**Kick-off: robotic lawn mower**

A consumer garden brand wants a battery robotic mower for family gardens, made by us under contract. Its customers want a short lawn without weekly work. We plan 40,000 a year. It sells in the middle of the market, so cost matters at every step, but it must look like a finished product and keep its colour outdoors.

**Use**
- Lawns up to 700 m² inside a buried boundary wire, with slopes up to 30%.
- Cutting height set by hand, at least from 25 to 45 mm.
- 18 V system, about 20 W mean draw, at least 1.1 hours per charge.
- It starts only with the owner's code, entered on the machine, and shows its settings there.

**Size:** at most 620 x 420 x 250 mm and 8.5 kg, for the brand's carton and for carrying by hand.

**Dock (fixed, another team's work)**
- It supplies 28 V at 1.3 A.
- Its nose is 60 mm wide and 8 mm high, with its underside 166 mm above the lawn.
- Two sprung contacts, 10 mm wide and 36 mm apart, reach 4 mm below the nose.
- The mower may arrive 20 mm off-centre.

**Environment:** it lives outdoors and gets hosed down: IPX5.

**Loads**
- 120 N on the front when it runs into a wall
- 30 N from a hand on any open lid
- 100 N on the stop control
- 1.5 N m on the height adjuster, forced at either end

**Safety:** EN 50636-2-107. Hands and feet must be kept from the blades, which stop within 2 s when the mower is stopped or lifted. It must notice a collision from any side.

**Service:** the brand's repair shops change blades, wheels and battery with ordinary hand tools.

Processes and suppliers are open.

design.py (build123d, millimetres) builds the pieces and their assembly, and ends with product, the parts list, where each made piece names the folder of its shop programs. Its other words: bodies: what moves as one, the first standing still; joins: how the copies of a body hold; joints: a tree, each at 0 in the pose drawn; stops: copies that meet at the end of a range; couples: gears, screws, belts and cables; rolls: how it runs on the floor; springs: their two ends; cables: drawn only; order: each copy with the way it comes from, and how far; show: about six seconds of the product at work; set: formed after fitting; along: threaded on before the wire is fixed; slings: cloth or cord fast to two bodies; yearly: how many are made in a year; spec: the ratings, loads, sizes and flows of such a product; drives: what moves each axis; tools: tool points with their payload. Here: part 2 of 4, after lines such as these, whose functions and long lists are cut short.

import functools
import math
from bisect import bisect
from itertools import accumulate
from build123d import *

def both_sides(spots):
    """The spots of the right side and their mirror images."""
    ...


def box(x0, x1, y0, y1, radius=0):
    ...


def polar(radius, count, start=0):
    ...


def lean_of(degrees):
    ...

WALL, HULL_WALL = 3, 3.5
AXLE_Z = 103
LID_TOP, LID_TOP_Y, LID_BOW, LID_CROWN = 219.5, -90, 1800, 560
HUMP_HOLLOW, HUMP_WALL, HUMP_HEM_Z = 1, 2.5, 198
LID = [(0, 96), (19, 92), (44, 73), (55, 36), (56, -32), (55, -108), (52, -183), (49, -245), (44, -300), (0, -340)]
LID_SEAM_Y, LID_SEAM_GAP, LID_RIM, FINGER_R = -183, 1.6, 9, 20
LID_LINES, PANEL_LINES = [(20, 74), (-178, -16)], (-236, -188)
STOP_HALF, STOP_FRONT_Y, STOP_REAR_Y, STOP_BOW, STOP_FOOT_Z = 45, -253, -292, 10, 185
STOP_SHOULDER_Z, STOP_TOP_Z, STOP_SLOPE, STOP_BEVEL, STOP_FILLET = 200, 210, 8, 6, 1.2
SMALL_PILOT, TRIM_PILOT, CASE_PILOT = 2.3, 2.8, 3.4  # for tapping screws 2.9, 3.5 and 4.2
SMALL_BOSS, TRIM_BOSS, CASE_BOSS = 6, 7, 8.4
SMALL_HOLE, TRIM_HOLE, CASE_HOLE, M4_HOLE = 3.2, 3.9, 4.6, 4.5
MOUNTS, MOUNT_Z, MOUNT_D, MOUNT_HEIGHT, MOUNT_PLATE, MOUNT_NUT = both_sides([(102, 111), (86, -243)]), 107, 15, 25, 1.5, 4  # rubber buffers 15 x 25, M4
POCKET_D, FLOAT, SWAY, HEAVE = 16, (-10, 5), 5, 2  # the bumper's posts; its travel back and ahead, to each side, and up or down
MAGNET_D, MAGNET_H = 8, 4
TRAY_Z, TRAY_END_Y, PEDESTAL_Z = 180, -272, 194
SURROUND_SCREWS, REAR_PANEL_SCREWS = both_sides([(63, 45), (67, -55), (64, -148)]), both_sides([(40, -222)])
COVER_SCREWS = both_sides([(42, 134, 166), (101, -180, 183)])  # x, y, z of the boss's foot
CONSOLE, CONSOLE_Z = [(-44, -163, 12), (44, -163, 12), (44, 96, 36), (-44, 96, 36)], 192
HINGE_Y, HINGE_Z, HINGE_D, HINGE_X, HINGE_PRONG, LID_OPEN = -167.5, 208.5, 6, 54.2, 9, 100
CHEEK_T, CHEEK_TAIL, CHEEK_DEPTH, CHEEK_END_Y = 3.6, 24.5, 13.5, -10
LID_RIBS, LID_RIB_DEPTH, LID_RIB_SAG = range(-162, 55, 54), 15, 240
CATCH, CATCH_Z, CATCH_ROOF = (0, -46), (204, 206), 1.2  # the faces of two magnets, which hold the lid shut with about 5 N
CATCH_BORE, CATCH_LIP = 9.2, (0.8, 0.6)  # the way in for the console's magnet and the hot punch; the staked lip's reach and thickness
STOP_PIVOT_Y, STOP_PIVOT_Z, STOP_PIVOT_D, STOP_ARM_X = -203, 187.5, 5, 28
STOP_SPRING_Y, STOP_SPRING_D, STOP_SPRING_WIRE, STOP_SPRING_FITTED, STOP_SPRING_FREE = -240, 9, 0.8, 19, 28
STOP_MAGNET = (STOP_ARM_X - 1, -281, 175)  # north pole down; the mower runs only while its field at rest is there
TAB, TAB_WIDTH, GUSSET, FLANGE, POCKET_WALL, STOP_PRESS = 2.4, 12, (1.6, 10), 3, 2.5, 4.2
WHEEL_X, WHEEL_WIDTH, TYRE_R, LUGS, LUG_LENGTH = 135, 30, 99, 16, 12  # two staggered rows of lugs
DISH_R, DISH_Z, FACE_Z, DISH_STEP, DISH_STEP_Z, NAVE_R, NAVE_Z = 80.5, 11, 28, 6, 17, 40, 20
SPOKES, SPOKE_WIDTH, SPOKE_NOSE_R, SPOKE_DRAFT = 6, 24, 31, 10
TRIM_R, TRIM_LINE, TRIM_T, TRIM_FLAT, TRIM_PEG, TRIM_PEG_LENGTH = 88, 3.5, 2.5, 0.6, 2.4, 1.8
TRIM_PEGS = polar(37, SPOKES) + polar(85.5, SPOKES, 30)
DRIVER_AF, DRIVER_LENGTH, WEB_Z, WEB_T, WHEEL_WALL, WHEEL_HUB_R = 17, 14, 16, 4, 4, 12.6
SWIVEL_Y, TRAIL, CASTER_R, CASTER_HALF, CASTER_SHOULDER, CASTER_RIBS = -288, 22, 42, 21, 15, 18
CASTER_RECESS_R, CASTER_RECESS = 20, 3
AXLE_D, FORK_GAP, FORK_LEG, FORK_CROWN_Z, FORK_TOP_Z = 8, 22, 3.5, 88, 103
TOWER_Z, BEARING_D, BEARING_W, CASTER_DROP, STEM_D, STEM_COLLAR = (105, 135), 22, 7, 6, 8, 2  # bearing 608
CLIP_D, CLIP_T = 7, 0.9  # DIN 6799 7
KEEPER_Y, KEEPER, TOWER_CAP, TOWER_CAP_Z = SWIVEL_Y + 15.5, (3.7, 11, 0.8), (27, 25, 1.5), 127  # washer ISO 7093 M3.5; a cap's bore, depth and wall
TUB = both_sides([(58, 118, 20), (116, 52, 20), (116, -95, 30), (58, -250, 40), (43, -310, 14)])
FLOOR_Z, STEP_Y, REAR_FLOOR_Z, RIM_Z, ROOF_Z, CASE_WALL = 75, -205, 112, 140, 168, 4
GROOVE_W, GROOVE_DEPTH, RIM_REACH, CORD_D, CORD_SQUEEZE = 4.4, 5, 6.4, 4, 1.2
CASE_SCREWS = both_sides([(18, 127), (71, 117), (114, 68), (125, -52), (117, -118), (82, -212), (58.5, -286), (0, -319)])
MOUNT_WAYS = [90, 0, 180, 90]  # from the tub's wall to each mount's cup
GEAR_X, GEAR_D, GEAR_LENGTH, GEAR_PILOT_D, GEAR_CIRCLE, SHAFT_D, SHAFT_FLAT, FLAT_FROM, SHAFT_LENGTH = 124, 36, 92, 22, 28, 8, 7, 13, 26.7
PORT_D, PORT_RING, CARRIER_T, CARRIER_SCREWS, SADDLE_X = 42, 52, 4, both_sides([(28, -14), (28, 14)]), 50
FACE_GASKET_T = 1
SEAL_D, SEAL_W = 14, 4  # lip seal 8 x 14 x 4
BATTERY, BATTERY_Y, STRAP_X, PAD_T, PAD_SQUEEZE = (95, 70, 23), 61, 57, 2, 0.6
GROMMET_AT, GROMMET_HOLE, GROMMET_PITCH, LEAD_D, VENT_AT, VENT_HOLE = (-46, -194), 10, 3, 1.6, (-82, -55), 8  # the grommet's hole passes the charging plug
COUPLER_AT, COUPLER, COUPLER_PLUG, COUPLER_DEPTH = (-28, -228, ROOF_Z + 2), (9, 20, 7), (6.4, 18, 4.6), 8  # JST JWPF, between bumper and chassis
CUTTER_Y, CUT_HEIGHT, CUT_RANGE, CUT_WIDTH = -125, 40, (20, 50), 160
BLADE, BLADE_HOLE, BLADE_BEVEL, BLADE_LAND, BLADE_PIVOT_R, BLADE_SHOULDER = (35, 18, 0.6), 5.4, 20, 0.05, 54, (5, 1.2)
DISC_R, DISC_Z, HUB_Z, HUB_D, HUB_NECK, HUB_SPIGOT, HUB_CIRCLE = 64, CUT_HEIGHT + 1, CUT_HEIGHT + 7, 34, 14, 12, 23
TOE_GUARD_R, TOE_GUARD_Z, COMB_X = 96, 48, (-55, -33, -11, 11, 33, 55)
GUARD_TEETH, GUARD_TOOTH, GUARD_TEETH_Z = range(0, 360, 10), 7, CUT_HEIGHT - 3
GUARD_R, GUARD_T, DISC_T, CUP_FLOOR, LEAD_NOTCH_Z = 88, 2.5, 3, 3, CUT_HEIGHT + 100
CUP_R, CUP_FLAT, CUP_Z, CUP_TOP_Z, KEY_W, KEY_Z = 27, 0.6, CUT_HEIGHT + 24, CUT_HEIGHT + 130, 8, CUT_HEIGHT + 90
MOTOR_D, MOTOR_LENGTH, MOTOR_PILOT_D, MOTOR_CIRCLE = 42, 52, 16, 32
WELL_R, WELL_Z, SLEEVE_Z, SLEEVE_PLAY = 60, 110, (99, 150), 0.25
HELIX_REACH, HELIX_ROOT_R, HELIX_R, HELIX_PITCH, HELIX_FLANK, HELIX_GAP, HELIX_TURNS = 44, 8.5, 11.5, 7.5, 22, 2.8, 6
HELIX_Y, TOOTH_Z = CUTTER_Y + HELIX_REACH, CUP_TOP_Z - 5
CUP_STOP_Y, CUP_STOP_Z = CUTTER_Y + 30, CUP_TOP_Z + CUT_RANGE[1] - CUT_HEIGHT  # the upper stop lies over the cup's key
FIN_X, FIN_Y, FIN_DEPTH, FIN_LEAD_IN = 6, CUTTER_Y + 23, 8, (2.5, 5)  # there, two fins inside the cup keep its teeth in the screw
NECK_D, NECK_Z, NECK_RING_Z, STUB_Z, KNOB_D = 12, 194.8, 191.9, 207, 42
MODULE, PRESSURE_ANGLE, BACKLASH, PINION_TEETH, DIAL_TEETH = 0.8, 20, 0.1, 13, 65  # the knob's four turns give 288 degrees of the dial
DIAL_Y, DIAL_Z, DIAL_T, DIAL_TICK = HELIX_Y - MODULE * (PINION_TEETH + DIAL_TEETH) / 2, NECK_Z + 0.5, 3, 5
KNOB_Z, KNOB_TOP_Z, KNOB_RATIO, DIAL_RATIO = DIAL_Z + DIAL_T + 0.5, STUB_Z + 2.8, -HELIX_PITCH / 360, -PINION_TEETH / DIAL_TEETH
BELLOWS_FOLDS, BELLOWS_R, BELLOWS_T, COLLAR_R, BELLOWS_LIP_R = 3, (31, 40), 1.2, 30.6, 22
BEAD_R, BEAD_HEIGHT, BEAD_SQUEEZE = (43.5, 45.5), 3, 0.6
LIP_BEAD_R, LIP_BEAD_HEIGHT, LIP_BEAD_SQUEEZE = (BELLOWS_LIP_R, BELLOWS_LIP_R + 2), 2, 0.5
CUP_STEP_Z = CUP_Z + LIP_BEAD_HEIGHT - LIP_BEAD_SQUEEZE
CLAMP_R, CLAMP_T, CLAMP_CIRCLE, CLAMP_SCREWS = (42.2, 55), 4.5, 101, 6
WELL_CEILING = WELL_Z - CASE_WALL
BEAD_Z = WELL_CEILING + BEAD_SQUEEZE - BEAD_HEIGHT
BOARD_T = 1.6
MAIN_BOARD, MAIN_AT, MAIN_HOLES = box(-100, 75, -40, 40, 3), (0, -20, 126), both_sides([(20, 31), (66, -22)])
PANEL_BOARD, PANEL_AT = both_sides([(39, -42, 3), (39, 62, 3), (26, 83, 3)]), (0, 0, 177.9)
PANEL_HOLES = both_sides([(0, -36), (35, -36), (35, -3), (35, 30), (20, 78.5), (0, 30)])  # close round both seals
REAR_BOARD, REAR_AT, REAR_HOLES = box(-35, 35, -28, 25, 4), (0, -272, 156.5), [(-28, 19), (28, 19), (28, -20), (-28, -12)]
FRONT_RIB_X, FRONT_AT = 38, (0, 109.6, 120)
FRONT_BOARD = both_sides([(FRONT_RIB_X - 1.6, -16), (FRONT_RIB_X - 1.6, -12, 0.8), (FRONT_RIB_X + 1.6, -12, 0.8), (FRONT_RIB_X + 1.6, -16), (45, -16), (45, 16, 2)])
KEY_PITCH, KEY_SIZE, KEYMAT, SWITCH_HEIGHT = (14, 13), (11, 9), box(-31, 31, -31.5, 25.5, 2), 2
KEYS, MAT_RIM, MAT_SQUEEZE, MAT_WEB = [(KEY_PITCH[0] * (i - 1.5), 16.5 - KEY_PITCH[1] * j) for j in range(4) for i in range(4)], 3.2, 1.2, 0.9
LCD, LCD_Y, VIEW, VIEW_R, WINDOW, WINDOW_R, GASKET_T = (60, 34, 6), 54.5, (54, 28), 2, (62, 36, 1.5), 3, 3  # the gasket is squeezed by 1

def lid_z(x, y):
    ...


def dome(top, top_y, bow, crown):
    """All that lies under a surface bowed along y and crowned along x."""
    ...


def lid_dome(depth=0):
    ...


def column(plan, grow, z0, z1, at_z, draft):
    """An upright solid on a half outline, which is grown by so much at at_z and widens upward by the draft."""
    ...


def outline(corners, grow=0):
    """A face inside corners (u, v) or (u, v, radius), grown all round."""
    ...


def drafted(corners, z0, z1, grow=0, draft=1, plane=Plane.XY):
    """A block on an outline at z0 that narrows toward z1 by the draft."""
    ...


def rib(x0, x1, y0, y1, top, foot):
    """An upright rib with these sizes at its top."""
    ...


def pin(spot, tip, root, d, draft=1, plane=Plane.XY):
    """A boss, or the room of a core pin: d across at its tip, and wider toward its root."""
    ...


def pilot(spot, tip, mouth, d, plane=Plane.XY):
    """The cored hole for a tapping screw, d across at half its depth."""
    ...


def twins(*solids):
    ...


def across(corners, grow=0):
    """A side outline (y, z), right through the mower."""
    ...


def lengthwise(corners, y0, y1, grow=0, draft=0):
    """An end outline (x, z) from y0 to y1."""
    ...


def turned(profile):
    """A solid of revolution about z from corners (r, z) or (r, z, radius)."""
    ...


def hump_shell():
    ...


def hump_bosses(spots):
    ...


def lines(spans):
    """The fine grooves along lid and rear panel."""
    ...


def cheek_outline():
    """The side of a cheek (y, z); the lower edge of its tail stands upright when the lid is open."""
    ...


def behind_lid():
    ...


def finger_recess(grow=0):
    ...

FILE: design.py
def make_lid():
    face, root = CATCH_Z[1], lid_z(*CATCH) - HUMP_WALL
    with BuildPart() as ribs:
        add([rib(-70, 70, y - 0.7, y + 0.7, 195, 225) for y in LID_RIBS])
        add(dome(LID_TOP - LID_RIB_DEPTH, LID_TOP_Y, LID_BOW, -LID_RIB_SAG), mode=Mode.SUBTRACT)
        add(rib(-0.7, 0.7, LID_RIBS[2], LID_RIBS[3], face + 2, 225))  # ties the catch magnet's holder to two ribs
        add(column(LID, -CHEEK_T / 2, 185, 230, HINGE_Z, -1) & lid_dome(HUMP_WALL / 2), mode=Mode.INTERSECT)
    with BuildPart() as room:
        add(column(LID, -CHEEK_T, 185, 230, HINGE_Z, -1))
        add(lid_dome(HUMP_WALL), mode=Mode.INTERSECT)
        add(finger_recess(HUMP_WALL), mode=Mode.SUBTRACT)
    with BuildPart() as cheeks:  # they stiffen the rim, and their tails stop the open lid
        add(column(LID, -0.5, 190, 230, HINGE_Z, 0.5))
        add(across(cheek_outline()), mode=Mode.INTERSECT)
    with BuildPart() as lid:
        add(column(LID, 0, 190, 230, 215, -1))
        add(lid_dome(), mode=Mode.INTERSECT)
        add([lid_dome(LID_RIM), behind_lid()], mode=Mode.SUBTRACT)
        add(cheeks.part)
        add(room.part, mode=Mode.SUBTRACT)
        add([ribs.part, pin(CATCH, face, root + 1, MAGNET_D + 3.2, 0.5)])  # the catch magnet's holder
        add([finger_recess(), pin(CATCH, face + MAGNET_H, face - 1, MAGNET_D + 0.05, 0.5), pin(CATCH, root, face, MAGNET_D - 1.2, 0.5)], mode=Mode.SUBTRACT)
        add(twins(pin((HINGE_Y, HINGE_Z), HINGE_X + TAB + 0.4, HINGE_X - 3, HINGE_D, 0, Plane.YZ)))
        add(lines(LID_LINES), mode=Mode.SUBTRACT)
    return lid.part


def make_rear_panel():
    with BuildPart() as panel:
        add(hump_shell())
        add(column(LID, 0, 170, 240, 215, -1), mode=Mode.INTERSECT)
        add(drafted(box(-80, 80, LID_SEAM_Y - LID_SEAM_GAP / 2, 200), 190, 230, -0.3, -1), mode=Mode.SUBTRACT)
        add(hump_bosses(REAR_PANEL_SCREWS))
        x = STOP_ARM_X + 1.2
        add(twins(drafted(box(x, x + 1.6, STOP_PIVOT_Y - 5, STOP_PIVOT_Y + 5), STOP_PIVOT_Z + STOP_PIVOT_D / 2 + 0.2, lid_z(x, STOP_PIVOT_Y) - 1.5, 0, -0.5)))  # keeps the button's pivots in their seats
        add(lines([PANEL_LINES]), mode=Mode.SUBTRACT)
    return panel.part


def stop_outline(inset, z, slope_degrees):
    """The button's curved outline on a plane that falls to the rear."""
    half, front, rear = STOP_HALF - inset, STOP_FRONT_Y - inset * 1.3, STOP_REAR_Y + inset * 0.7
    bow = STOP_BOW * (half / STOP_HALF) ** 2
    at = lambda x, y: (x, y, z + (y - (STOP_FRONT_Y + STOP_REAR_Y) / 2) * lean_of(slope_degrees))
    return Wire([
        Edge.make_three_point_arc(at(-half, front), at(0, front - bow), at(half, front)), Edge.make_line(at(half, front), at(half, rear)),
        Edge.make_three_point_arc(at(half, rear), at(0, rear - bow + 1), at(-half, rear)), Edge.make_line(at(-half, rear), at(-half, front)),
    ])


def stop_cap(inset):
    rise = STOP_TOP_Z + 2 - STOP_SHOULDER_Z
    rings = [stop_outline(inset - 0.3, STOP_FOOT_Z - inset, 0), stop_outline(inset, STOP_SHOULDER_Z - inset / 3, STOP_SLOPE), stop_outline(inset + STOP_BEVEL * rise / 8, STOP_SHOULDER_Z + rise - inset / 3, STOP_SLOPE)]
    return Solid.make_loft(rings, ruled=True) & dome(STOP_TOP_Z + 2 - inset, -235, 350, LID_CROWN)


def make_stop_button():
    x, y, z = STOP_MAGNET
    with BuildPart() as pockets:  # the cap is hollow but for two ribs, which carry the arm's sides on through it
        add(stop_cap(HUMP_WALL))
        add(twins(rib(STOP_ARM_X - TAB + 0.3, STOP_ARM_X - 0.3, -310, STOP_FRONT_Y + 5, STOP_FOOT_Z - 5, STOP_TOP_Z + 5)), mode=Mode.SUBTRACT)
    pockets = [pocket.fillet(STOP_FILLET, pocket.edges().filter_by_position(Axis.Z, STOP_FOOT_Z, STOP_TOP_Z)) for pocket in pockets.solids()]
    with BuildPart() as trough:  # in the arm
        add(drafted(box(-STOP_ARM_X + TAB, STOP_ARM_X - TAB, STOP_FRONT_Y - 6, STOP_PIVOT_Y + 5 - TAB), STOP_FOOT_Z + HUMP_WALL, HUMP_HEM_Z + 1, 0, -0.5))
        fillet(trough.edges().filter_by_position(Axis.Z, STOP_FOOT_Z, HUMP_HEM_Z), STOP_FILLET)
    with BuildPart() as button:
        add(stop_cap(0))
        fillet([edge for edge in button.edges() if edge.bounding_box().max.Z > STOP_SHOULDER_Z + 4 and edge.bounding_box().size.Z < 12], 1.5)
        add(drafted(box(-STOP_ARM_X, STOP_ARM_X, -270, STOP_PIVOT_Y + 5), STOP_FOOT_Z, HUMP_HEM_Z, 0, 0.5))  # the arm
        add([trough.part, *pockets], mode=Mode.SUBTRACT)
        add(twins(pin((STOP_PIVOT_Y, STOP_PIVOT_Z + 0.01), STOP_ARM_X + 4, STOP_ARM_X - 1, STOP_PIVOT_D, 0, Plane.YZ)))
        seat = TRAY_Z + STOP_SPRING_FITTED
        add(pin((0, STOP_SPRING_Y), seat + 2, STOP_FOOT_Z + 1, STOP_SPRING_D + 5))
        add(pin((0, STOP_SPRING_Y), seat, STOP_FOOT_Z - 1, STOP_SPRING_D + 1), mode=Mode.SUBTRACT)
        add(Pos(x, y) * pin((0, 0), z, STOP_TOP_Z - 3, MAGNET_D + 3.2, 0.5).rotate(Axis.Z, 90))  # the magnet's holder
        add([pin((x, y), z + MAGNET_H, z - 1, MAGNET_D + 0.05, 0.5), pin((x, y), STOP_TOP_Z - 5, z, 6.8, 0.5)], mode=Mode.SUBTRACT)
    return button.part


# ---- Wheels: the axis is z, the outer face looks up
def spoke(inset):
    half = SPOKE_WIDTH / 2 - inset
    return [(SPOKE_NOSE_R + inset, -half, half - 0.1), (TYRE_R - 8, -half), (TYRE_R - 8, half), (SPOKE_NOSE_R + inset, half, half - 0.1)]


def wheel_form(inset):
    """The wheel's face as a solid: rim, stepped dish, nave and spokes."""
    tyre, face, floor, step, dish = TYRE_R - inset, FACE_Z - inset, DISH_Z - inset, DISH_STEP_Z - inset, DISH_R + inset
    tread = [(tyre - 0.2, 0), (tyre, LUG_LENGTH), (tyre - 0.3, FACE_Z - 1, 3), (TRIM_R + 0.3, WHEEL_WIDTH), (TRIM_R + 0.2, face)]
    rim = [(tyre, -inset), (tyre - 0.5, face - 0.5)] if inset else tread
    nave = [(NAVE_R + 2 - inset, floor), (NAVE_R - inset, NAVE_Z - inset), (0, NAVE_Z - inset)]
    with BuildPart() as form:
        add(turned([(0, -inset), *rim, (dish, face), (dish - 1.5, step), (dish - 1.5 - DISH_STEP, step), (dish - 2.5 - DISH_STEP, floor), *nave]))
        add([drafted(spoke(inset), face, floor - 1, 0, -SPOKE_DRAFT).rotate(Axis.Z, 360 * k / SPOKES) for k in range(SPOKES)])
    return form.part


def make_wheel():
    with BuildPart() as ribs:
        add([drafted(box(WHEEL_HUB_R - 2, TYRE_R, -1, 1), 1, FACE_Z, 0, -0.5).rotate(Axis.Z, 360 * (k + 0.5) / SPOKES) for k in range(SPOKES)])
        add(wheel_form(WHEEL_WALL / 2), mode=Mode.INTERSECT)
    with BuildPart() as wheel:
        add(wheel_form(0))
        lug = [(TYRE_R - 1.5, -2.2), (AXLE_Z, -1.3), (AXLE_Z, 1.3), (TYRE_R - 1.5, 2.2)]
        rows = [drafted(lug, LUG_LENGTH, end, 0, 0.5) for end in (2 * LUG_LENGTH, 0.5)]
        add([rows[k % 2].rotate(Axis.Z, 180 * k / LUGS) for k in range(2 * LUGS)])
        add(wheel_form(WHEEL_WALL), mode=Mode.SUBTRACT)
        add([ribs.part, pin((0, 0), 0.5, NAVE_Z - 2, 2 * WHEEL_HUB_R - 0.3), pin((0, 0), WEB_Z + WEB_T + 4, NAVE_Z - 2, DRIVER_AF + 3.4)])
        with BuildSketch(Plane.XY.offset(WEB_Z)):  # the driver's seat
            RegularPolygon(DRIVER_AF / 2 + 0.02, 6, major_radius=False, rotation=30)
        extrude(amount=-WEB_Z, taper=-0.5, mode=Mode.SUBTRACT)
        add([pin((0, 0), WEB_Z + WEB_T, FACE_Z, DRIVER_AF), pin((0, 0), WEB_Z - 1, FACE_Z, M4_HOLE)], mode=Mode.SUBTRACT)
        add([pin(spot, FACE_Z - TRIM_PEG_LENGTH - 0.3, FACE_Z + 1, TRIM_PEG + 0.2, 0.5) for spot in TRIM_PEGS], mode=Mode.SUBTRACT)
    return wheel.part


def make_spoke_trim():
    with BuildPart() as trim:
        with BuildSketch():
            Circle(TRIM_R)
            Circle(DISH_R + 1, mode=Mode.SUBTRACT)
            add([outline(spoke(0.5)).rotate(Axis.Z, 360 * k / SPOKES) for k in range(SPOKES)])
            Circle(TRIM_R, mode=Mode.INTERSECT)
            half = SPOKE_WIDTH / 2 - 0.5 - TRIM_LINE
            nose = SPOKE_NOSE_R + 12
            slot = outline([(nose, -half, half - 0.1), (TYRE_R, -half), (TYRE_R, half), (nose, half, half - 0.1)])
            add([slot.rotate(Axis.Z, 360 * k / SPOKES) for k in range(1, SPOKES)], mode=Mode.SUBTRACT)
            add(outline(box(TRIM_R - TRIM_FLAT, TYRE_R, -SPOKE_WIDTH, SPOKE_WIDTH)), mode=Mode.SUBTRACT)  # room for the gate's scar
        extrude(amount=TRIM_T)
        add([pin(spot, -TRIM_PEG_LENGTH, 1, TRIM_PEG, 0) for spot in TRIM_PEGS])  # they line it up for welding
    return trim.part


def make_caster_half():
    """Two of these, face to face, make the caster's barrel."""
    side, hub = CASTER_HALF, CASTER_HALF - CASTER_RECESS
    with BuildPart() as half:
        add(turned([
            (4.1, 0), (7, 0), (7.3, hub - 2.5), (CASTER_RECESS_R + 1, hub - 2.5), (CASTER_RECESS_R + 3, side - 2.5), (CASTER_R - 4.5, side - 2.5, CASTER_SHOULDER - 2.5), (CASTER_R - 2.5, 0), (CASTER_R, 0),
            (CASTER_R - 2, side, CASTER_SHOULDER), (CASTER_RECESS_R + 1, side), (CASTER_RECESS_R - 1, hub), (7.5, hub), (7.3, side + 0.5), (4.3, side + 0.5),
        ]))
        groove = drafted([(CASTER_R - 0.6, -1), (CASTER_R + 3, -1), (CASTER_R + 3, 15), (CASTER_R - 2.1, 15)], -2, 2, 0, 0, Plane.XZ) & drafted(box(30, 50, -0.6, 0.6), -2, 16, 0, -1)
        add([groove.rotate(Axis.Z, 360 * (k + 0.5) / CASTER_RIBS) for k in range(CASTER_RIBS)], mode=Mode.SUBTRACT)
        add([pin((0, 27), 0, side - 1.5, 3.6, 0.5), pin((0, -27), 0, side - 1.5, 5.6, 0.5)])  # a peg and its socket line the halves up
        add(pin((0, 27), -2.5, 1, 2.5, 0))
        add([pin((0, -27), side - 3, -1, 2.25, 0.5)], mode=Mode.SUBTRACT)
    return half.part


# ---- Caster fork, stem and axle
def make_fork():
    """On the swivel axis; the wheel trails toward +y."""
    outer = FORK_GAP + FORK_LEG
    leg = [(-12.2, FORK_CROWN_Z + 4), (-12, FORK_CROWN_Z - 4, 6), (TRAIL - 6, CASTER_R - 9, 7.5), (TRAIL + 8.5, CASTER_R - 9, 7.5), (TRAIL + 10, FORK_CROWN_Z + 4)]
    with BuildPart() as fork:
        add(across(leg))
        add(drafted(box(-outer, outer, -40, 60), CASTER_R - 10, FORK_CROWN_Z + 5, 0, -0.5), mode=Mode.INTERSECT)
        add(lengthwise(both_sides([(FORK_GAP + 0.1, 20), (FORK_GAP - 0.5, FORK_CROWN_Z, 1.5)]), -40, 60), mode=Mode.SUBTRACT)
        add(pin((0, 0), FORK_TOP_Z, FORK_CROWN_Z + 1, 15))
        gusset = drafted([(5, FORK_CROWN_Z + 3), (24, FORK_CROWN_Z + 3), (23.9, FORK_CROWN_Z + 4.5), (5, FORK_TOP_Z - 2)], -2, 2, 0, 0, Plane.XZ) & rib(0, 30, -1, 1, FORK_TOP_Z, FORK_CROWN_Z)
        add([gusset.rotate(Axis.Z, angle) for angle in (0, 45, 90, 135, 180)])
        add([pin((0, 0), FORK_CROWN_Z - 1, FORK_TOP_Z + 1, STEM_D, 0), pin((TRAIL, CASTER_R), -40, 40, AXLE_D + 0.1, 0, Plane.YZ)], mode=Mode.SUBTRACT)
    return fork.part


STEM_GROOVE_Z, STEM_SLIDE_R, AXLE_HALF = TOWER_Z[1] + CASTER_DROP, STEM_D / 2 - 0.03, FORK_GAP + FORK_LEG + 0.2
STEM_TOP_Z, AXLE_END = STEM_GROOVE_Z + 4, 2 * AXLE_HALF + 3.5
STEM_BLANK = [
    (0, FORK_CROWN_Z), (STEM_D / 2, FORK_CROWN_Z), (STEM_D / 2, FORK_TOP_Z), (5.7, FORK_TOP_Z), (6, FORK_TOP_Z + 0.3), (6, FORK_TOP_Z + STEM_COLLAR - 0.3), (5.7, FORK_TOP_Z + STEM_COLLAR),
    (STEM_SLIDE_R, FORK_TOP_Z + STEM_COLLAR), (STEM_SLIDE_R, STEM_TOP_Z - 0.5), (STEM_SLIDE_R - 0.5, STEM_TOP_Z), (0, STEM_TOP_Z),
]
AXLE_BLANK = [(0, -2.5), (5.4, -2.5), (6, -1.9), (6, -0.2), (5.8, 0), (AXLE_D / 2, 0), (AXLE_D / 2, AXLE_END - 0.5), (AXLE_D / 2 - 0.5, AXLE_END), (0, AXLE_END)]


def clipped(blank, groove_z):
    """A headed pin with a groove for a clip DIN 6799 7."""
    with BuildPart() as part:
        with BuildSketch(Plane.XZ):
            add(outline(blank))
            with Locations((CLIP_D / 2, groove_z)):
                Rectangle(2, CLIP_T + 0.05, align=Align.MIN, mode=Mode.SUBTRACT)
        revolve(axis=Axis.Z)
    return part.part


def make_stem():
    return clipped(STEM_BLANK, STEM_GROOVE_Z)


def make_axle():
    return clipped(AXLE_BLANK, 2 * AXLE_HALF)


# ---- Chassis
def rounded_at(form, *levels):
    """A form of the chassis with the edges at these heights rounded by half the wall."""
    return form.fillet(CASE_WALL / 2, [edge for edge in form.edges() for z in levels if all(abs((edge @ t).Z - z) < 0.01 for t in (0, 0.5, 1))])


def tub_form(inset):
    """The tub without its fittings: a deep front, a raised floor over the caster and a well over the cutter."""
    with BuildPart() as form:
        add(drafted(TUB, RIM_Z + inset, FLOOR_Z + inset, inset * (lean_of(1.5) - 1), 1.5))
        add(across([(STEP_Y + inset + 1, 60), (STEP_Y + inset, REAR_FLOOR_Z + inset, 4 + inset), (-400, REAR_FLOOR_Z + inset), (-400, 60)]), mode=Mode.SUBTRACT)
        add(pin((0, CUTTER_Y), WELL_CEILING + inset, 60, 2 * (WELL_R - CASE_WALL + inset), 1.5), mode=Mode.SUBTRACT)
    return form.part


def board_posts(inset):
    """Hollow posts, cored from below."""
    spots = [(MAIN_AT, hole, FLOOR_Z) for hole in MAIN_HOLES] + [(REAR_AT, hole, REAR_FLOOR_Z) for hole in REAR_HOLES]
    return [pin((at[0] + x, at[1] + y), at[2] - 9 - inset, floor + 1 - inset, 10 - 2 * inset * 0.9) for at, (x, y), floor in spots]


def mount_cup(x, y, foot, grow):
    """An oblong cup round a rubber mount; its wall is the hard stop for a post of the bumper."""
    post, (back, ahead) = POCKET_D / 2 + 0.15, FLOAT
    return drafted(box(x - post - SWAY, x + post + SWAY, y - post + back, y + post + ahead, post + SWAY - 0.15), RIM_Z, foot, grow)


def mount_seat(x, y):
    """The bridge that a mount stands on; water and clippings fall through ahead of it and behind it."""
    top, foot, reach = MOUNT_Z + 1, MOUNT_Z - POCKET_WALL, POCKET_D / 2 + SWAY + 0.5
    with BuildPart() as seat:
        add([rib(x - reach, x + reach, y - 5, y + 5, top, foot), pin((x, y), top, foot, MOUNT_D + 3.6)])
        add([pin((x, y), MOUNT_Z, top + 1, MOUNT_D - 0.3, 15), pin((x, y), foot - 1, top, M4_HOLE, 0)], mode=Mode.SUBTRACT)
    return seat.part


def motor_pad():
    """The seat for a motor carrier, outside the tub's right wall."""
    with BuildPart() as pad:
        add(pin((0, AXLE_Z), GEAR_X, 113, PORT_RING, 0.5, Plane.YZ))
        add([pin((y, AXLE_Z + z), GEAR_X, 113, TRIM_BOSS, 0.5, Plane.YZ) for y, z in CARRIER_SCREWS])
    return pad.part

def make_lower_chassis():
    floor, board_spots = FLOOR_Z + CASE_WALL, [(at[0] + x, at[1] + y, at[2]) for at, holes in ((MAIN_AT, MAIN_HOLES), (REAR_AT, REAR_HOLES)) for x, y in holes]
    width, length, height = BATTERY
    with BuildPart() as tub:
        add(tub_form(0))
        add(drafted(TUB, RIM_Z, RIM_Z - GROOVE_DEPTH - WALL, RIM_REACH))
        add([pin(spot, RIM_Z - 15, RIM_Z, CASE_BOSS + 0.6, 0.5) for spot in CASE_SCREWS])
        for (x, y), way in zip(MOUNTS, MOUNT_WAYS):  # cups for the rubber mounts
            place = Pos(x, y) * Rot(0, 0, way)
            add([place * rib(-55, 0, side - 1, side + 1, REAR_FLOOR_Z + 2, RIM_Z) for side in (-5, 5)] + [place * drafted(box(-50, 0, -5, 5), RIM_Z, RIM_Z - WALL)])
            add(mount_cup(x, y, MOUNT_Z - POCKET_WALL, POCKET_WALL))
        add(twins(motor_pad()))
        add(rounded_at(tub_form(CASE_WALL), floor), mode=Mode.SUBTRACT)
        add(drafted(TUB, RIM_Z + 1, RIM_Z - GROOVE_DEPTH, GROOVE_W + 0.1) - drafted(TUB, RIM_Z + 1, RIM_Z - GROOVE_DEPTH, -0.1, -1), mode=Mode.SUBTRACT)
        add([mount_cup(x, y, MOUNT_Z - 5, 0) for x, y in MOUNTS], mode=Mode.SUBTRACT)
        add([mount_seat(x, y) for x, y in MOUNTS])
        add([pilot(spot, RIM_Z - 16, RIM_Z + 1, CASE_PILOT) for spot in CASE_SCREWS], mode=Mode.SUBTRACT)
        add(twins(pin((0, AXLE_Z), 108, GEAR_X + 1, PORT_D, 0.5, Plane.YZ), *(pilot((y, AXLE_Z + z), GEAR_X - 10.5, GEAR_X + 1, TRIM_PILOT, Plane.YZ) for y, z in CARRIER_SCREWS)), mode=Mode.SUBTRACT)
        # the sleeve that guides the motor cup, the spigot under the height screw, blind bosses for the bellows' ring
        bore, (low, high), notch = CUP_R + SLEEVE_PLAY, SLEEVE_Z, LEAD_NOTCH_Z + CUT_RANGE[0] - CUT_HEIGHT
        add([pin((0, CUTTER_Y), high, WELL_Z - 1, 2 * bore + 6.4, 0.5), pin((0, CUTTER_Y), low, WELL_Z - 1, 2 * bore + 5.6, 0.5), pin((0, HELIX_Y), WELL_Z + 8, WELL_Z - 1, 2 * HELIX_ROOT_R - 5.3)])
        gusset = drafted([(bore + 1.5, WELL_Z - 1), (WELL_R - 4, WELL_Z - 1), (WELL_R - 4, WELL_Z + 1), (bore + 1.5, high - 10)], -2, 2, 0, 0, Plane.XZ) & rib(0, 60, -1, 1, high - 10, WELL_Z - 1)
        add([Pos(0, CUTTER_Y) * gusset.rotate(Axis.Z, angle) for angle in range(0, 360, 360 // CLAMP_SCREWS)])
        clamp_spots = [(x, CUTTER_Y + y) for x, y in polar(CLAMP_CIRCLE / 2, CLAMP_SCREWS)]
        add([pin(spot, WELL_CEILING + 12, WELL_Z - 1, TRIM_BOSS + 0.4, 0.5) for spot in clamp_spots])
        add([pilot(spot, WELL_CEILING + 9.5, WELL_CEILING - 1, TRIM_PILOT) for spot in clamp_spots], mode=Mode.SUBTRACT)
        add([pin((0, CUTTER_Y), low - 1, high + 1, 2 * bore, 0.5), drafted(box(-KEY_W / 2 - SLEEVE_PLAY, KEY_W / 2 + SLEEVE_PLAY, CUTTER_Y, CUTTER_Y + bore + 6), WELL_Z, high + 1, 0, -0.5)], mode=Mode.SUBTRACT)
        add(lengthwise([(-7, high + 1), (-6, notch, 5), (6, notch, 5), (7, high + 1)], CUTTER_Y - 15, CUTTER_Y - 40), mode=Mode.SUBTRACT)
        add(pin((0, HELIX_Y), WELL_Z, WELL_Z + 9, 6.5), mode=Mode.SUBTRACT)
        # the caster's tower with a bearing seat at each end, and a boss for the washer that keeps the lower bearing in
        low, high = TOWER_Z
        add([pin((0, SWIVEL_Y), end, REAR_FLOOR_Z + 1, BEARING_D + 5.4, 0.5) for end in TOWER_Z])
        add([pin((0, KEEPER_Y), end, REAR_FLOOR_Z + 1, TRIM_BOSS + 0.4, 0.5) for end in (low, low + 16.5)])
        add(pilot((0, KEEPER_Y), low + 14, low - 1, TRIM_PILOT), mode=Mode.SUBTRACT)
        seat = BEARING_D / 2 - 0.04
        add(Pos(0, SWIVEL_Y) * turned([(0, low - 1), (seat + 1.4, low - 1), (seat, low + 0.5), (seat, low + BEARING_W), (9.6, low + BEARING_W), (9.8, high - BEARING_W), (seat, high - BEARING_W), (seat, high - 0.5), (seat + 1.4, high + 1), (0, high + 1)]), mode=Mode.SUBTRACT)
        # posts for the boards, the battery's cradle, saddles under the motors
        add(board_posts(0) + [pin(spot, spot[2], spot[2] - 10, SMALL_BOSS) for spot in board_spots])
        add(board_posts(2.5) + [pilot(spot, spot[2] - 9, spot[2] + 1, SMALL_PILOT) for spot in board_spots], mode=Mode.SUBTRACT)
        cradle = box(-width / 2, width / 2, BATTERY_Y - length / 2, BATTERY_Y + length / 2, 3)
        add(drafted(cradle, floor - 1, floor + 12, 2.9) - drafted(cradle, floor - 2, floor + 13, 0.3, -1))
        straps, top = both_sides([(STRAP_X, BATTERY_Y)]), floor + height + PAD_T - PAD_SQUEEZE
        add([pin(spot, top, floor - 1, TRIM_BOSS, 0.5) for spot in straps])
        add([pilot(spot, floor + 1, top + 1, TRIM_PILOT) for spot in straps], mode=Mode.SUBTRACT)
        add(twins(rib(SADDLE_X, SADDLE_X + 2, -22, 22, AXLE_Z - 6, floor - 1) - pin((0, AXLE_Z), 40, 60, GEAR_D + 0.5, 0, Plane.YZ)))
        _, y, z = FRONT_AT
        add(twins(rib(FRONT_RIB_X - 1, FRONT_RIB_X + 1, y - 7, TUB[0][1] - 2.5, z + 10, floor - 1) - drafted(box(30, 46, y - BOARD_T - 0.1, y + 0.1), z - 12, z + 11, 0, -0.5)))
        spoke = drafted([(WELL_R - 1.5, floor - 1), (TOE_GUARD_R + 2, floor - 1), (TOE_GUARD_R + 2, floor + 4), (WELL_R - 1.5, WELL_Z - 4)], -2, 2, 0, 0, Plane.XZ) & rib(0, 120, -1, 1, WELL_Z, floor - 1)
        add([Pos(0, CUTTER_Y) * spoke.rotate(Axis.Z, angle) for angle in (0, 30, 60, 120, 150, 180)])
        # under the floor: a wall and a comb that keep toes from the blades
        arc = turned([(TOE_GUARD_R - 1.5, FLOOR_Z + 1), (TOE_GUARD_R - 1, TOE_GUARD_Z), (TOE_GUARD_R + 1, TOE_GUARD_Z), (TOE_GUARD_R + 1.5, FLOOR_Z + 1)])
        add((Pos(0, CUTTER_Y) * arc) & drafted(box(-120, 120, CUTTER_Y - 10, 20), FLOOR_Z + 2, TOE_GUARD_Z - 1))
        comb = across([(-60, FLOOR_Z + 1), (-60, TOE_GUARD_Z), (10, TOE_GUARD_Z, 40), (62, FLOOR_Z - 1), (62, FLOOR_Z + 1)]) - pin((0, CUTTER_Y), 0, 100, 2 * TOE_GUARD_R, 0)
        add([comb & rib(x - 1, x + 1, -70, 70, TOE_GUARD_Z, FLOOR_Z + 1) for x in COMB_X])
        add([rib(-1, 1, CUTTER_Y + WELL_R - 1, BATTERY_Y - length / 2 - 2, floor + 8, floor - 1), rib(-112.5, 112.5, -29, -27, floor + 8, floor - 1)])
    return tub.part


def hood_form(inset):
    with BuildPart() as form:
        add(drafted(TUB, RIM_Z - inset, ROOF_Z - inset, -inset * (1 - lean_of(3)), 3))
        add(drafted(CONSOLE, CONSOLE_Z - min(inset, WALL), ROOF_Z - 8, -inset - 0.5, -1.5))
    return form.part


def catch_seat(staked):
    """The room in the catch's dome. As moulded, the seat is longer than the magnet by what the punch turns into the lip."""
    face, seat, bore, (reach, thick) = CATCH_Z[0], MAGNET_D / 2 - 0.04, CATCH_BORE / 2, CATCH_LIP
    back, mouth = face - MAGNET_H, CONSOLE_Z - WALL - 1
    step = back - thick - thick * (seat**2 - (seat - reach) ** 2) / (bore**2 - seat**2)
    lip = [(seat, back), (seat - reach, back), (seat - reach, back - thick), (bore, back - thick)] if staked else [(seat, step), (bore, step)]
    return turned([(0, face), (seat, face), *lip, (bore + 0.15, mouth), (0, mouth)])


def make_upper_chassis(staked=True):
    ceiling, board_top = CONSOLE_Z - WALL, PANEL_AT[2] + BOARD_T
    with BuildPart() as hood:
        add(rounded_at(hood_form(0), ROOF_Z))
        add(drafted(TUB, RIM_Z, RIM_Z + FLANGE, RIM_REACH))
        add([pin(spot, RIM_Z + FLANGE, RIM_Z, 11.5) for spot in CASE_SCREWS])
        add([pin(spot, spot[2], RIM_Z, 15) for spot in COVER_SCREWS] + [pin(spot, RIM_Z + FLANGE, RIM_Z, 24) for spot in COVER_SCREWS])  # the posts that carry the top cover
        add(rounded_at(hood_form(CASE_WALL), ROOF_Z - CASE_WALL, ceiling), mode=Mode.SUBTRACT)
        tongue_z = RIM_Z - GROOVE_DEPTH + CORD_D - CORD_SQUEEZE
        add(drafted(TUB, RIM_Z + 1, tongue_z, GROOVE_W / 2 + 1.1) - drafted(TUB, RIM_Z + 2, tongue_z - 1, GROOVE_W / 2 - 1.1, -1))
        add([pin(spot, RIM_Z - 1, RIM_Z + 5, CASE_HOLE, 0) for spot in CASE_SCREWS], mode=Mode.SUBTRACT)
        add([pin(spot, spot[2] - FLANGE, RIM_Z - 1, 9.5) for spot in COVER_SCREWS] + [pin(spot, RIM_Z, spot[2] + 1, CASE_HOLE, 0) for spot in COVER_SCREWS], mode=Mode.SUBTRACT)
        # the console: key holes, the window's seat, a fence round the keymat, bosses for the board
        add(drafted(KEYMAT, ceiling - 4, ceiling + 1, 1.9, -0.5) - drafted(KEYMAT, ceiling - 5, ceiling + 2, 0.4, 0.5))
        add([pin(spot, board_top, ceiling + 1, SMALL_BOSS - 0.4, 0.5) for spot in PANEL_HOLES])
        add([pilot(spot, board_top + 9, board_top - 1, SMALL_PILOT) for spot in PANEL_HOLES], mode=Mode.SUBTRACT)
        with BuildSketch(Plane.XY.offset(ceiling - 0.5)):
            with Locations(*KEYS):
                RectangleRounded(KEY_SIZE[0] + 0.4, KEY_SIZE[1] + 0.4, 2.2)
            with Locations((0, LCD_Y)):
                RectangleRounded(*VIEW, VIEW_R)
        extrude(amount=WALL + 1, mode=Mode.SUBTRACT)
        frame = box(-WINDOW[0] / 2, WINDOW[0] / 2, LCD_Y - WINDOW[1] / 2, LCD_Y + WINDOW[1] / 2, WINDOW_R)
        notches = drafted(box(-WINDOW[0], WINDOW[0], LCD_Y - 4, LCD_Y + 4), ceiling - 5, ceiling + 2)  # room for the scar of the window's gate
        add(drafted(frame, ceiling - 4, ceiling + 1, 1.7, -0.5) - [drafted(frame, ceiling - 5, ceiling + 2, 0.2, 0.5), notches])
        # the height screw's bearing, the motor cup's upper stop and its fins, ribs that hold the front board down
        add(pin((0, HELIX_Y), NECK_Z - 0.3, CONSOLE_Z - 1, NECK_D + 5))
        add(Pos(0, HELIX_Y) * turned([(0, ceiling - 1), (NECK_D / 2 + 1.7, ceiling - 1), (NECK_D / 2 + 0.2, ceiling + 0.5), (NECK_D / 2 + 0.12, NECK_Z), (0, NECK_Z)]), mode=Mode.SUBTRACT)
        span, tip, (run, rise) = CONSOLE[1][0] - CASE_WALL / 2, CUP_STOP_Z - FIN_DEPTH, FIN_LEAD_IN
        add(rib(-span, span, CUP_STOP_Y - 1, CUP_STOP_Y + 1, CUP_STOP_Z, ceiling + 1))
        fin = across([(FIN_Y - 12, ceiling + 1), (FIN_Y - 6, tip), (FIN_Y - run, tip), (FIN_Y, tip + rise), (FIN_Y + 0.05, CUP_STOP_Z), (CUP_STOP_Y, CUP_STOP_Z), (CUP_STOP_Y, ceiling + 1)])
        add(twins(fin & rib(FIN_X - 1, FIN_X + 1, CUTTER_Y, HELIX_Y, tip, ceiling + 1)))
        _, y, z = FRONT_AT
        add(twins(rib(FRONT_RIB_X - 9, FRONT_RIB_X - 7, y - 5, y + 1, z + 16.1, ROOF_Z - 1)))
        add([rib(-1, 1, y0, y1, ROOF_Z - 10, ROOF_Z - 1) for y0, y1 in ((-240, -166),)] + twins(*(rib(46, 112, y - 1, y + 1, ROOF_Z - 10, ROOF_Z - 1) for y in (-80, -25, 35))))
        # the dial's pivot with a blind pilot, and the index that it is read at
        top, rim = DIAL_Z + DIAL_T, DIAL_Y - MODULE * (DIAL_TEETH / 2 + 2)
        add([pin((0, DIAL_Y), top + 0.2, CONSOLE_Z - 1, TRIM_BOSS, 0.5), pin((0, DIAL_Y), top - 14.5, ceiling + 1, TRIM_BOSS, 0.5)])
        add(pilot((0, DIAL_Y), top - 12.7, top + 1, TRIM_PILOT), mode=Mode.SUBTRACT)
        add(drafted([(-0.5, rim), (-1.6, rim - 8), (1.6, rim - 8), (0.5, rim)], top, CONSOLE_Z - 1, 0, -0.5))
        # the lid's catch: a magnet is pushed into a closed dome from inside, and a lip is staked under it
        add(pin(CATCH, CATCH_Z[0] + CATCH_ROOF, CONSOLE_Z - 1, MAGNET_D + 4))
        add(Pos(CATCH) * catch_seat(staked), mode=Mode.SUBTRACT)
        # a cradle for the charging socket, which the top cover's tray closes
        (x, y, z), (width, length, height) = COUPLER_AT, COUPLER
        bed = box(x - width / 2, x + width / 2, y - length / 2, y + length / 2)
        add([rib(x - width / 2 - 1, x + width / 2 + 1, y + way * 6 - 1, y + way * 6 + 1, z, ROOF_Z - 1) for way in (-1, 1)])
        add(drafted(bed, z + height - 1, ROOF_Z - 1, 2.1, -0.5) - drafted(bed, ROOF_Z - 2, z + height, 0.05, -0.5) - drafted(box(x - 3.4, x + 3.4, y - length, y + length), ROOF_Z - 2, z + height, 0, -0.5))
        add([pin(GROMMET_AT, ROOF_Z - 5, ROOF_Z + 1, GROMMET_HOLE, 0), pin(VENT_AT, ROOF_Z - 5, ROOF_Z + 1, VENT_HOLE, 0)], mode=Mode.SUBTRACT)
    return hood.part


def make_carrier():
    """Holds a gearmotor in the tub's wall; z = 0 lies on the tub and on the gearbox's face."""
    with BuildPart() as carrier:
        add(drafted(box(-33, 33, -26, 26, 13), 0, CARRIER_T) + [pin(spot, CARRIER_T, 0, 10.5) for spot in CARRIER_SCREWS])
        add(turned([(GEAR_D / 2 + 0.15, 0.5), (GEAR_D / 2 + 0.25, -10), (PORT_D / 2 - 0.6, -10), (PORT_D / 2 - 0.1, -9), (PORT_D / 2, 0.5)]))
        add(pin((0, 0), CARRIER_T + SEAL_W + 0.5, 1, SEAL_D + 5))
        top = CARRIER_T + SEAL_W + 0.5
        add(turned([(0, -1), (GEAR_D / 2 + 0.16, -1), (GEAR_D / 2 + 0.14, FACE_GASKET_T * 0.8), (GEAR_PILOT_D / 2 + 0.05, FACE_GASKET_T * 0.8), (GEAR_PILOT_D / 2 + 0.05, 2), (5, 2), (5, CARRIER_T), (SEAL_D / 2 - 0.05, CARRIER_T), (SEAL_D / 2 - 0.05, top - 0.5), (SEAL_D / 2 + 0.5, top + 0.1), (0, top + 0.1)]), mode=Mode.SUBTRACT)
        add(turned([(22, -1), (24.7, -1), (24.7, 1.5, 0.6), (22, 1.5, 0.6)]), mode=Mode.SUBTRACT)  # for an O-ring 44 x 2
        add([pin(spot, -1, 6, 3.3, 0) for spot in polar(GEAR_CIRCLE / 2, 4, 45)] + [pin(spot, -1, 6, TRIM_HOLE, 0) for spot in CARRIER_SCREWS], mode=Mode.SUBTRACT)
    return carrier.part


def make_face_gasket():
    with BuildPart() as gasket:
        with BuildSketch():
            Circle(GEAR_D / 2)
            Circle(GEAR_PILOT_D / 2 + 0.1, mode=Mode.SUBTRACT)
            with PolarLocations(GEAR_CIRCLE / 2, 4, 45):
                Circle(SMALL_HOLE / 2, mode=Mode.SUBTRACT)
        extrude(amount=FACE_GASKET_T)
    return gasket.part


def d_section(d, flat):
    """A round of diameter d with a flat so far from its axis, toward +x."""
    with BuildSketch() as section:
        Circle(d / 2)
        with Locations((flat + d / 2, 0)):
            Rectangle(d, d, mode=Mode.SUBTRACT)
    return section.sketch


def driver_outline():
    with BuildSketch() as hexagon:
        RegularPolygon(DRIVER_AF / 2, 6, major_radius=False, rotation=30)
        fillet(hexagon.vertices(), 1)
    return hexagon.sketch


def shaft_bore():
    return d_section(SHAFT_D + 0.06, SHAFT_FLAT - SHAFT_D / 2 + 0.03)


def make_driver():
    """Takes the torque from the shaft's flat to the wheel's hexagon."""
    outside, bore = driver_outline(), shaft_bore()
    with BuildPart() as driver:
        extrude(outside, DRIVER_LENGTH)
        extrude(bore, DRIVER_LENGTH, mode=Mode.SUBTRACT)
    return driver.part


def make_battery_strap():
    with BuildPart() as strap:
        add(drafted(box(-STRAP_X - 7, STRAP_X + 7, -12, 12, 6), 0, 9))
        add(drafted(box(-STRAP_X - 7, STRAP_X + 7, -12, 12, 6), FLANGE, 10, -2.4, -1), mode=Mode.SUBTRACT)
        add([pin(spot, -1, 5, TRIM_HOLE, 0) for spot in both_sides([(STRAP_X, 0)])], mode=Mode.SUBTRACT)
    return strap.part


# ---- Cutter, about its own axis
def make_motor_cup():
    reach = HELIX_REACH - HELIX_R - 0.3
    tip = HELIX_REACH - HELIX_ROOT_R - 0.4
    with BuildPart() as cup:
        add(turned([(0, CUP_Z), (BELLOWS_LIP_R - 0.5, CUP_Z), (BELLOWS_LIP_R - 0.4, CUP_STEP_Z), (CUP_R, CUP_STEP_Z, 0.8), (CUP_R, CUP_TOP_Z), (0, CUP_TOP_Z)]))
        add(twins(drafted(box(CUP_R - CUP_FLAT, CUP_R + 1, -10, 10), CUP_Z, CUP_TOP_Z + 1, 0, 0)), mode=Mode.SUBTRACT)  # two flats keep parting lines and gate off the sleeve
        add(drafted([(-KEY_W / 2, CUP_R - 2), (KEY_W / 2, CUP_R - 2), (KEY_W / 2, reach - 0.1), (0, reach), (-KEY_W / 2, reach - 0.1)], KEY_Z, CUP_TOP_Z, 0, 0))
        add([pin((0, TOOTH_Z - k * HELIX_PITCH), -tip, -reach + 0.5, HELIX_GAP - 0.05, HELIX_FLANK, Plane.XZ) for k in range(2)])  # two teeth ride in the height screw
        add(pin((0, 0), CUP_Z + CUP_FLOOR, CUP_TOP_Z + 1, 2 * CUP_R - 6.8, 0.5), mode=Mode.SUBTRACT)
        add(drafted(box(-1.6, 1.6, CUP_R - 6, CUP_R + 2.2), KEY_Z + 2.5, CUP_TOP_Z + 1, 0, -0.5), mode=Mode.SUBTRACT)
        add([pin((0, 0), CUP_Z - 1, CUP_Z + 4, MOTOR_PILOT_D + 0.15, 0)] + [pin(spot, CUP_Z - 1, CUP_Z + 4, M4_HOLE, 0) for spot in polar(MOTOR_CIRCLE / 2, 3, 90)], mode=Mode.SUBTRACT)
        add(drafted([(-7, CUP_TOP_Z + 1), (-6, LEAD_NOTCH_Z, 5), (6, LEAD_NOTCH_Z, 5), (7, CUP_TOP_Z + 1)], 15, 35, 0, 0, Plane.XZ), mode=Mode.SUBTRACT)  # the cable's way out
    return cup.part


def gear_outline(teeth, inset=0):
    """Involute stub teeth, one of them toward -y."""
    pitch, angle = MODULE * teeth / 2, math.radians(PRESSURE_ANGLE)
    base, root, tip = pitch * math.cos(angle), pitch - 1.1 * MODULE - inset, pitch + 0.8 * MODULE - inset
    involute = lambda a: math.tan(a) - a
    half = lambda r: math.pi / (2 * teeth) - (BACKLASH / 2 + inset) / base + involute(angle) - involute(math.acos(min(base / r, 1)))
    flank = lambda k, way: [Vector(0, -r).rotate(Axis.Z, 360 * k / teeth + way * math.degrees(half(r))) for r in (root + (tip - root) * i / 5 for i in range(6))]
    edges = []
    for k in range(teeth):
        rising, falling = flank(k, -1), flank(k, 1)[::-1]
        edges += [Edge.make_spline(rising, parameters=list(range(6))), Edge.make_line(rising[-1], falling[0]), Edge.make_spline(falling, parameters=list(range(6))), Edge.make_line(falling[-1], flank(k + 1, -1)[0])]
    return Wire(edges)


def pinion(grow=0):
    """The height screw's upper end: its foot turns the dial, and its head is the knob's spline."""
    return Solid.make_loft([Pos(0, 0, z) * gear_outline(PINION_TEETH, (z - NECK_Z) * lean_of(0.6) - grow) for z in (NECK_Z, STUB_Z)], ruled=True)


def make_height_screw():
    """About its own axis. The gap between two turns faces -y at the height of the cup's teeth."""
    r, ceiling, depth = HELIX_ROOT_R, CONSOLE_Z - WALL, HELIX_R - HELIX_ROOT_R
    foot = TOOTH_Z - 4.5 * HELIX_PITCH
    half = lambda radius: (HELIX_PITCH - HELIX_GAP) / 2 - (radius - r) * lean_of(HELIX_FLANK)
    ridge = Plane.XZ * outline([(r - 0.5, -half(r - 0.5)), (HELIX_R, -half(HELIX_R)), (HELIX_R, half(HELIX_R)), (r - 0.5, half(r - 0.5))])
    turn = Solid.sweep(ridge, Edge.make_helix(HELIX_PITCH, HELIX_PITCH / 2, r), is_frenet=True)
    low, high = NECK_RING_Z - 1.3, NECK_RING_Z + 1.3
    with BuildPart() as screw:
        add(turned([(0, WELL_Z), (r, WELL_Z), (r, ceiling - 0.2), (NECK_D / 2, ceiling - 0.2), (NECK_D / 2, low), (4.6, low), (4.6, high), (NECK_D / 2, high), (NECK_D / 2, NECK_Z), (0, NECK_Z)]).rotate(Axis.Z, 45))
        add([Pos(0, 0, foot + k * HELIX_PITCH / 2) * turn.rotate(Axis.Z, 180 * k - 90) for k in range(2 * HELIX_TURNS + 1)])
        add(pinion())
        add([pin((0, 0), ceiling - 3, WELL_Z - 1, 2 * r - 6, 0.5), pilot((0, 0), STUB_Z - 12, STUB_Z + 1, TRIM_PILOT), pin((0, 0), ceiling + 1, ceiling - 4, 5)], mode=Mode.SUBTRACT)
    return screw.part


def make_knob():
    low, top, hub, rim = KNOB_Z, KNOB_TOP_Z, NECK_D / 2 + 1.7, KNOB_D / 2 - 3.8
    with BuildPart() as knob:
        add(pin((0, 0), top, low, KNOB_D - 3))
        add([pin(spot, top - 1, low, 4) for spot in polar(KNOB_D / 2 - 2, 12)])
        add(turned([(hub, low - 1), (rim + 0.2, low - 1), (rim, top - 2.5, 1.2), (hub + 0.2, top - 2.5, 1.2)]), mode=Mode.SUBTRACT)
        add([pinion(0.04), pin((0, 0), STUB_Z - 1, top + 1, TRIM_HOLE, 0)], mode=Mode.SUBTRACT)
    return knob.part


def make_dial():
    """Shows the cutting height at the console's index: a long tick for each 10 mm, a short one between."""
    top, rim = DIAL_Z + DIAL_T, MODULE * (DIAL_TEETH / 2 - 2.5)
    with BuildPart() as dial:
        extrude(Face(Pos(0, 0, DIAL_Z) * gear_outline(DIAL_TEETH)), DIAL_T, dir=(0, 0, 1))
        add(pin((0, 0), CONSOLE_Z, DIAL_Z + 1, TRIM_BOSS + 5))
        add(pin((0, 0), top + 1, CONSOLE_Z - 1, TRIM_BOSS + 0.2, 0.5), mode=Mode.SUBTRACT)
        for height in range(CUT_RANGE[0], CUT_RANGE[1] + 1, DIAL_TICK):
            tick = drafted(box(-0.5, 0.5, -rim, -rim + (5 if height % 10 else 10)), top - 0.4, top + 1, 0, -5)
            add(tick.rotate(Axis.Z, (CUT_HEIGHT - height) / KNOB_RATIO * DIAL_RATIO), mode=Mode.SUBTRACT)
    return dial.part


def make_bellows():
    """The bead on its lip is clamped under the motor cup, the one on its flange under the tub's well."""
    (inner, outer), low, high = BELLOWS_R, CUP_Z + 5.6, SLEEVE_Z[0] - 1
    step, collar = (high - low) / (2 * BELLOWS_FOLDS), COLLAR_R
    line = [(BELLOWS_LIP_R, CUP_Z + BELLOWS_T), (CUP_R, CUP_Z + BELLOWS_T), (CUP_R, low - 1), *((outer if k % 2 else inner, low + k * step) for k in range(1, 2 * BELLOWS_FOLDS)), (collar, high), (collar, BEAD_Z + BELLOWS_T), (BEAD_R[0] + 1, BEAD_Z + BELLOWS_T)]
    points = [Vector(p) for p in line]
    ways = [(b - a).normalized() for a, b in zip(points, points[1:])]
    back = [p + (a + b).cross(Vector(0, 0, 1)) * BELLOWS_T / (1 + a.dot(b)) for p, a, b in zip(points, ways[:1] + ways, ways + ways[-1:])]
    bends = [0] + [0.6] * (len(line) - 2) + [0]
    sharp = [0] + [math.copysign(1, a.cross(b).Z) for a, b in zip(ways, ways[1:])] + [0]
    with BuildPart() as bellows:
        add(turned([(p.X, p.Y, r + BELLOWS_T * (s < 0)) for p, r, s in zip(points, bends, sharp)] + [(p.X, p.Y, r + BELLOWS_T * (s > 0)) for p, r, s in zip(back, bends, sharp)][::-1]))
        for (near, far), foot, height in ((LIP_BEAD_R, CUP_Z, LIP_BEAD_HEIGHT), (BEAD_R, BEAD_Z, BEAD_HEIGHT)):
            add(turned([(near, foot), (far, foot), (far, foot + height, 0.6), (near, foot + height, 0.6)]))
    return bellows.part


def make_bellows_ring():
    """It passes over the folds and lands on the well's ceiling; its screws stand clear of the folds."""
    (inner, outer), low, seat = CLAMP_R, WELL_CEILING - CLAMP_T, BEAD_R[1] + 0.8
    with BuildPart() as clamp:
        add(turned([
            (inner + 0.6, low - 3), (inner + 2.3, low - 3), (inner + 2.5, low, 0.8), (outer, low), (outer - 0.05, WELL_CEILING - 0.5), (outer - 0.55, WELL_CEILING),
            (seat + 0.5, WELL_CEILING), (seat, WELL_CEILING - 0.5), (seat - 0.05, BEAD_Z), (inner + 0.5, BEAD_Z), (inner, BEAD_Z - 0.5),
        ]))
        add([pin(spot, low - 1, WELL_CEILING + 1, TRIM_HOLE, 0.5) for spot in polar(CLAMP_CIRCLE / 2, CLAMP_SCREWS)], mode=Mode.SUBTRACT)
    return clamp.part


def make_guard():
    """It rises and falls with the disc. All round, teeth reach below the blades: they keep toes and fingers out, and let grass and clippings through."""
    top, low, t, seal = CUP_Z, CUP_Z - 8.5, GUARD_T, CUP_Z - 5.5
    with BuildPart() as guard:
        add(turned([
            (5, top + 1.2), (MOTOR_PILOT_D / 2, top + 1.2), (MOTOR_PILOT_D / 2, top), (42, top, 6), (54, low, 6), (GUARD_R - 1, low, 6), (GUARD_R, CUT_HEIGHT + 3), (GUARD_R - t, CUT_HEIGHT + 3), (GUARD_R - 0.9 - t, low - t, 3.5),
            (53.2, low - t, 8.5), (41.2, top - t, 3.5), (25, top - t), (24.8, CUT_HEIGHT + 13), (23.2, CUT_HEIGHT + 13), (23, top - t), (9.6, top - t), (9.5, seal), (SEAL_D / 2 + 0.4, seal), (SEAL_D / 2 - 0.05, seal + 0.5), (SEAL_D / 2 - 0.05, seal + SEAL_W + 0.5), (5, seal + SEAL_W + 0.5),
        ]))
        tooth = drafted(box(GUARD_R - t + 0.1, GUARD_R - 0.15, -GUARD_TOOTH / 2, GUARD_TOOTH / 2, 0.6), CUT_HEIGHT + 3, GUARD_TEETH_Z)
        add([tooth.rotate(Axis.Z, angle) for angle in GUARD_TEETH])
        add([pin(spot, top - 4, top + 1, M4_HOLE, 0) for spot in polar(MOTOR_CIRCLE / 2, 3, 90)], mode=Mode.SUBTRACT)
    return guard.part


HUB_FLANGE, HUB_LENGTH, HUB_SPIGOT_LENGTH, HUB_CHAMFER, HUB_SCREW_DEPTH = 5, 10.5, 2.5, 0.4, 8
CUTTER_SHAFT_END = HUB_Z - CUP_Z - CUP_FLOOR


def make_hub():
    """z = 0 lies on the disc; a screw draws the shaft's end onto the floor of the D-shaped bore."""
    bore = shaft_bore()
    with BuildPart() as hub:
        add(turned([(M4_HOLE / 2, -HUB_SPIGOT_LENGTH), (HUB_SPIGOT / 2 - HUB_CHAMFER, -HUB_SPIGOT_LENGTH), (HUB_SPIGOT / 2, HUB_CHAMFER - HUB_SPIGOT_LENGTH), (HUB_SPIGOT / 2, 0), (HUB_D / 2, 0), (HUB_D / 2, HUB_FLANGE),
                    (HUB_NECK / 2, HUB_FLANGE), (HUB_NECK / 2, HUB_LENGTH), (M4_HOLE / 2, HUB_LENGTH)]))
        extrude(bore, HUB_LENGTH, mode=Mode.SUBTRACT)
        add([pin(spot, -1, HUB_FLANGE + 1, 4, 0) for spot in polar(HUB_CIRCLE / 2, 3, 30)], mode=Mode.SUBTRACT)
    return hub.part


def make_disc():
    low, high = DISC_Z, HUB_Z
    pivots = polar(BLADE_PIVOT_R, 3, 90)
    with BuildPart() as disc:
        add(turned([
            (HUB_SPIGOT / 2 + 0.08, high - DISC_T), (18, high - DISC_T), (24, low), (DISC_R, low, 1), (DISC_R - 0.1, low + 6), (DISC_R - 2.2, low + 6), (DISC_R - 2.3, low + DISC_T), (29, low + DISC_T),
            (28.8, CUT_HEIGHT + 16), (27.2, CUT_HEIGHT + 16), (27, low + DISC_T), (24.7, low + DISC_T), (18.7, high), (HUB_SPIGOT / 2 + 0.08, high),
        ]))
        add([pin(spot, low + 8.5, low + 1, 10) for spot in pivots])
        add([rib(-0.9, 0.9, 28, DISC_R - 1.5, low + 5.5, low + 1).rotate(Axis.Z, 60 * k) for k in range(6)])
        add([pin(spot, low - 1, low + 9, 5, 0) for spot in pivots] + [pin(spot, low, high + 1, M4_HOLE, 0) for spot in polar(HUB_CIRCLE / 2, 3, 30)], mode=Mode.SUBTRACT)
    return disc.part


BLADE_TIP = round(math.sqrt((CUT_WIDTH / 2) ** 2 - (BLADE[1] / 2) ** 2) - BLADE_PIVOT_R, 1)
BLADE_OUTLINE = box(BLADE_TIP - BLADE[0], BLADE_TIP, -BLADE[1] / 2, BLADE[1] / 2, 0.5)


def make_blade():
    """About its pivot; both long edges are ground."""
    _, width, t = BLADE
    run = t / lean_of(BLADE_BEVEL)
    with BuildPart() as blade:
        with BuildSketch():
            add(outline(BLADE_OUTLINE))
            Circle(BLADE_HOLE / 2, mode=Mode.SUBTRACT)
        extrude(amount=t)
        add([drafted([(side * width / 2, BLADE_LAND), (side * (width / 2 + 1), BLADE_LAND), (side * (width / 2 + 1), BLADE_LAND + t), (side * (width / 2 - run), BLADE_LAND + t)], -40, 40, 0, 0, Plane.YZ) for side in (-1, 1)], mode=Mode.SUBTRACT)
    return blade.part


BLADE_HEAD, BLADE_THREAD, BLADE_RELIEF, BLADE_SOCKET = (9.5, 2.6), 6, (2.9, 1.2), (3, 1.8)  # relief to DIN 76


def make_blade_screw():
    """z = 0 is the shoulder's face, which bears on the insert; M4."""
    (d, step), (head, high), (neck, relief) = BLADE_SHOULDER, BLADE_HEAD, BLADE_RELIEF
    with BuildPart() as screw:
        add(turned([(0, -BLADE_THREAD), (1.6, -BLADE_THREAD), (2, 0.4 - BLADE_THREAD), (2, -relief), (neck / 2, -relief), (neck / 2, 0), (d / 2, 0), (d / 2, step), (head / 2, step, 0.3), (head / 2, step + high, 1), (0, step + high)]))
        with BuildSketch(Plane.XY.offset(step + high)):
            RegularPolygon(BLADE_SOCKET[0] / 2, 6, major_radius=False)
        extrude(amount=-BLADE_SOCKET[1], mode=Mode.SUBTRACT)
    return screw.part


# ---- Electrics
def bare_board(corners, holes):
    with BuildPart() as board:
        with BuildSketch():
            add(outline(corners))
            if holes:
                with Locations(*holes):
                    Circle(SMALL_HOLE / 2, mode=Mode.SUBTRACT)
        extrude(amount=BOARD_T)
    return board.part


def make_main_board():
    return bare_board(MAIN_BOARD, MAIN_HOLES)


def make_panel_board():
    return bare_board(PANEL_BOARD, PANEL_HOLES)


def make_rear_board():
    return bare_board(REAR_BOARD, REAR_HOLES)


def make_front_board():
    return bare_board(FRONT_BOARD, [])
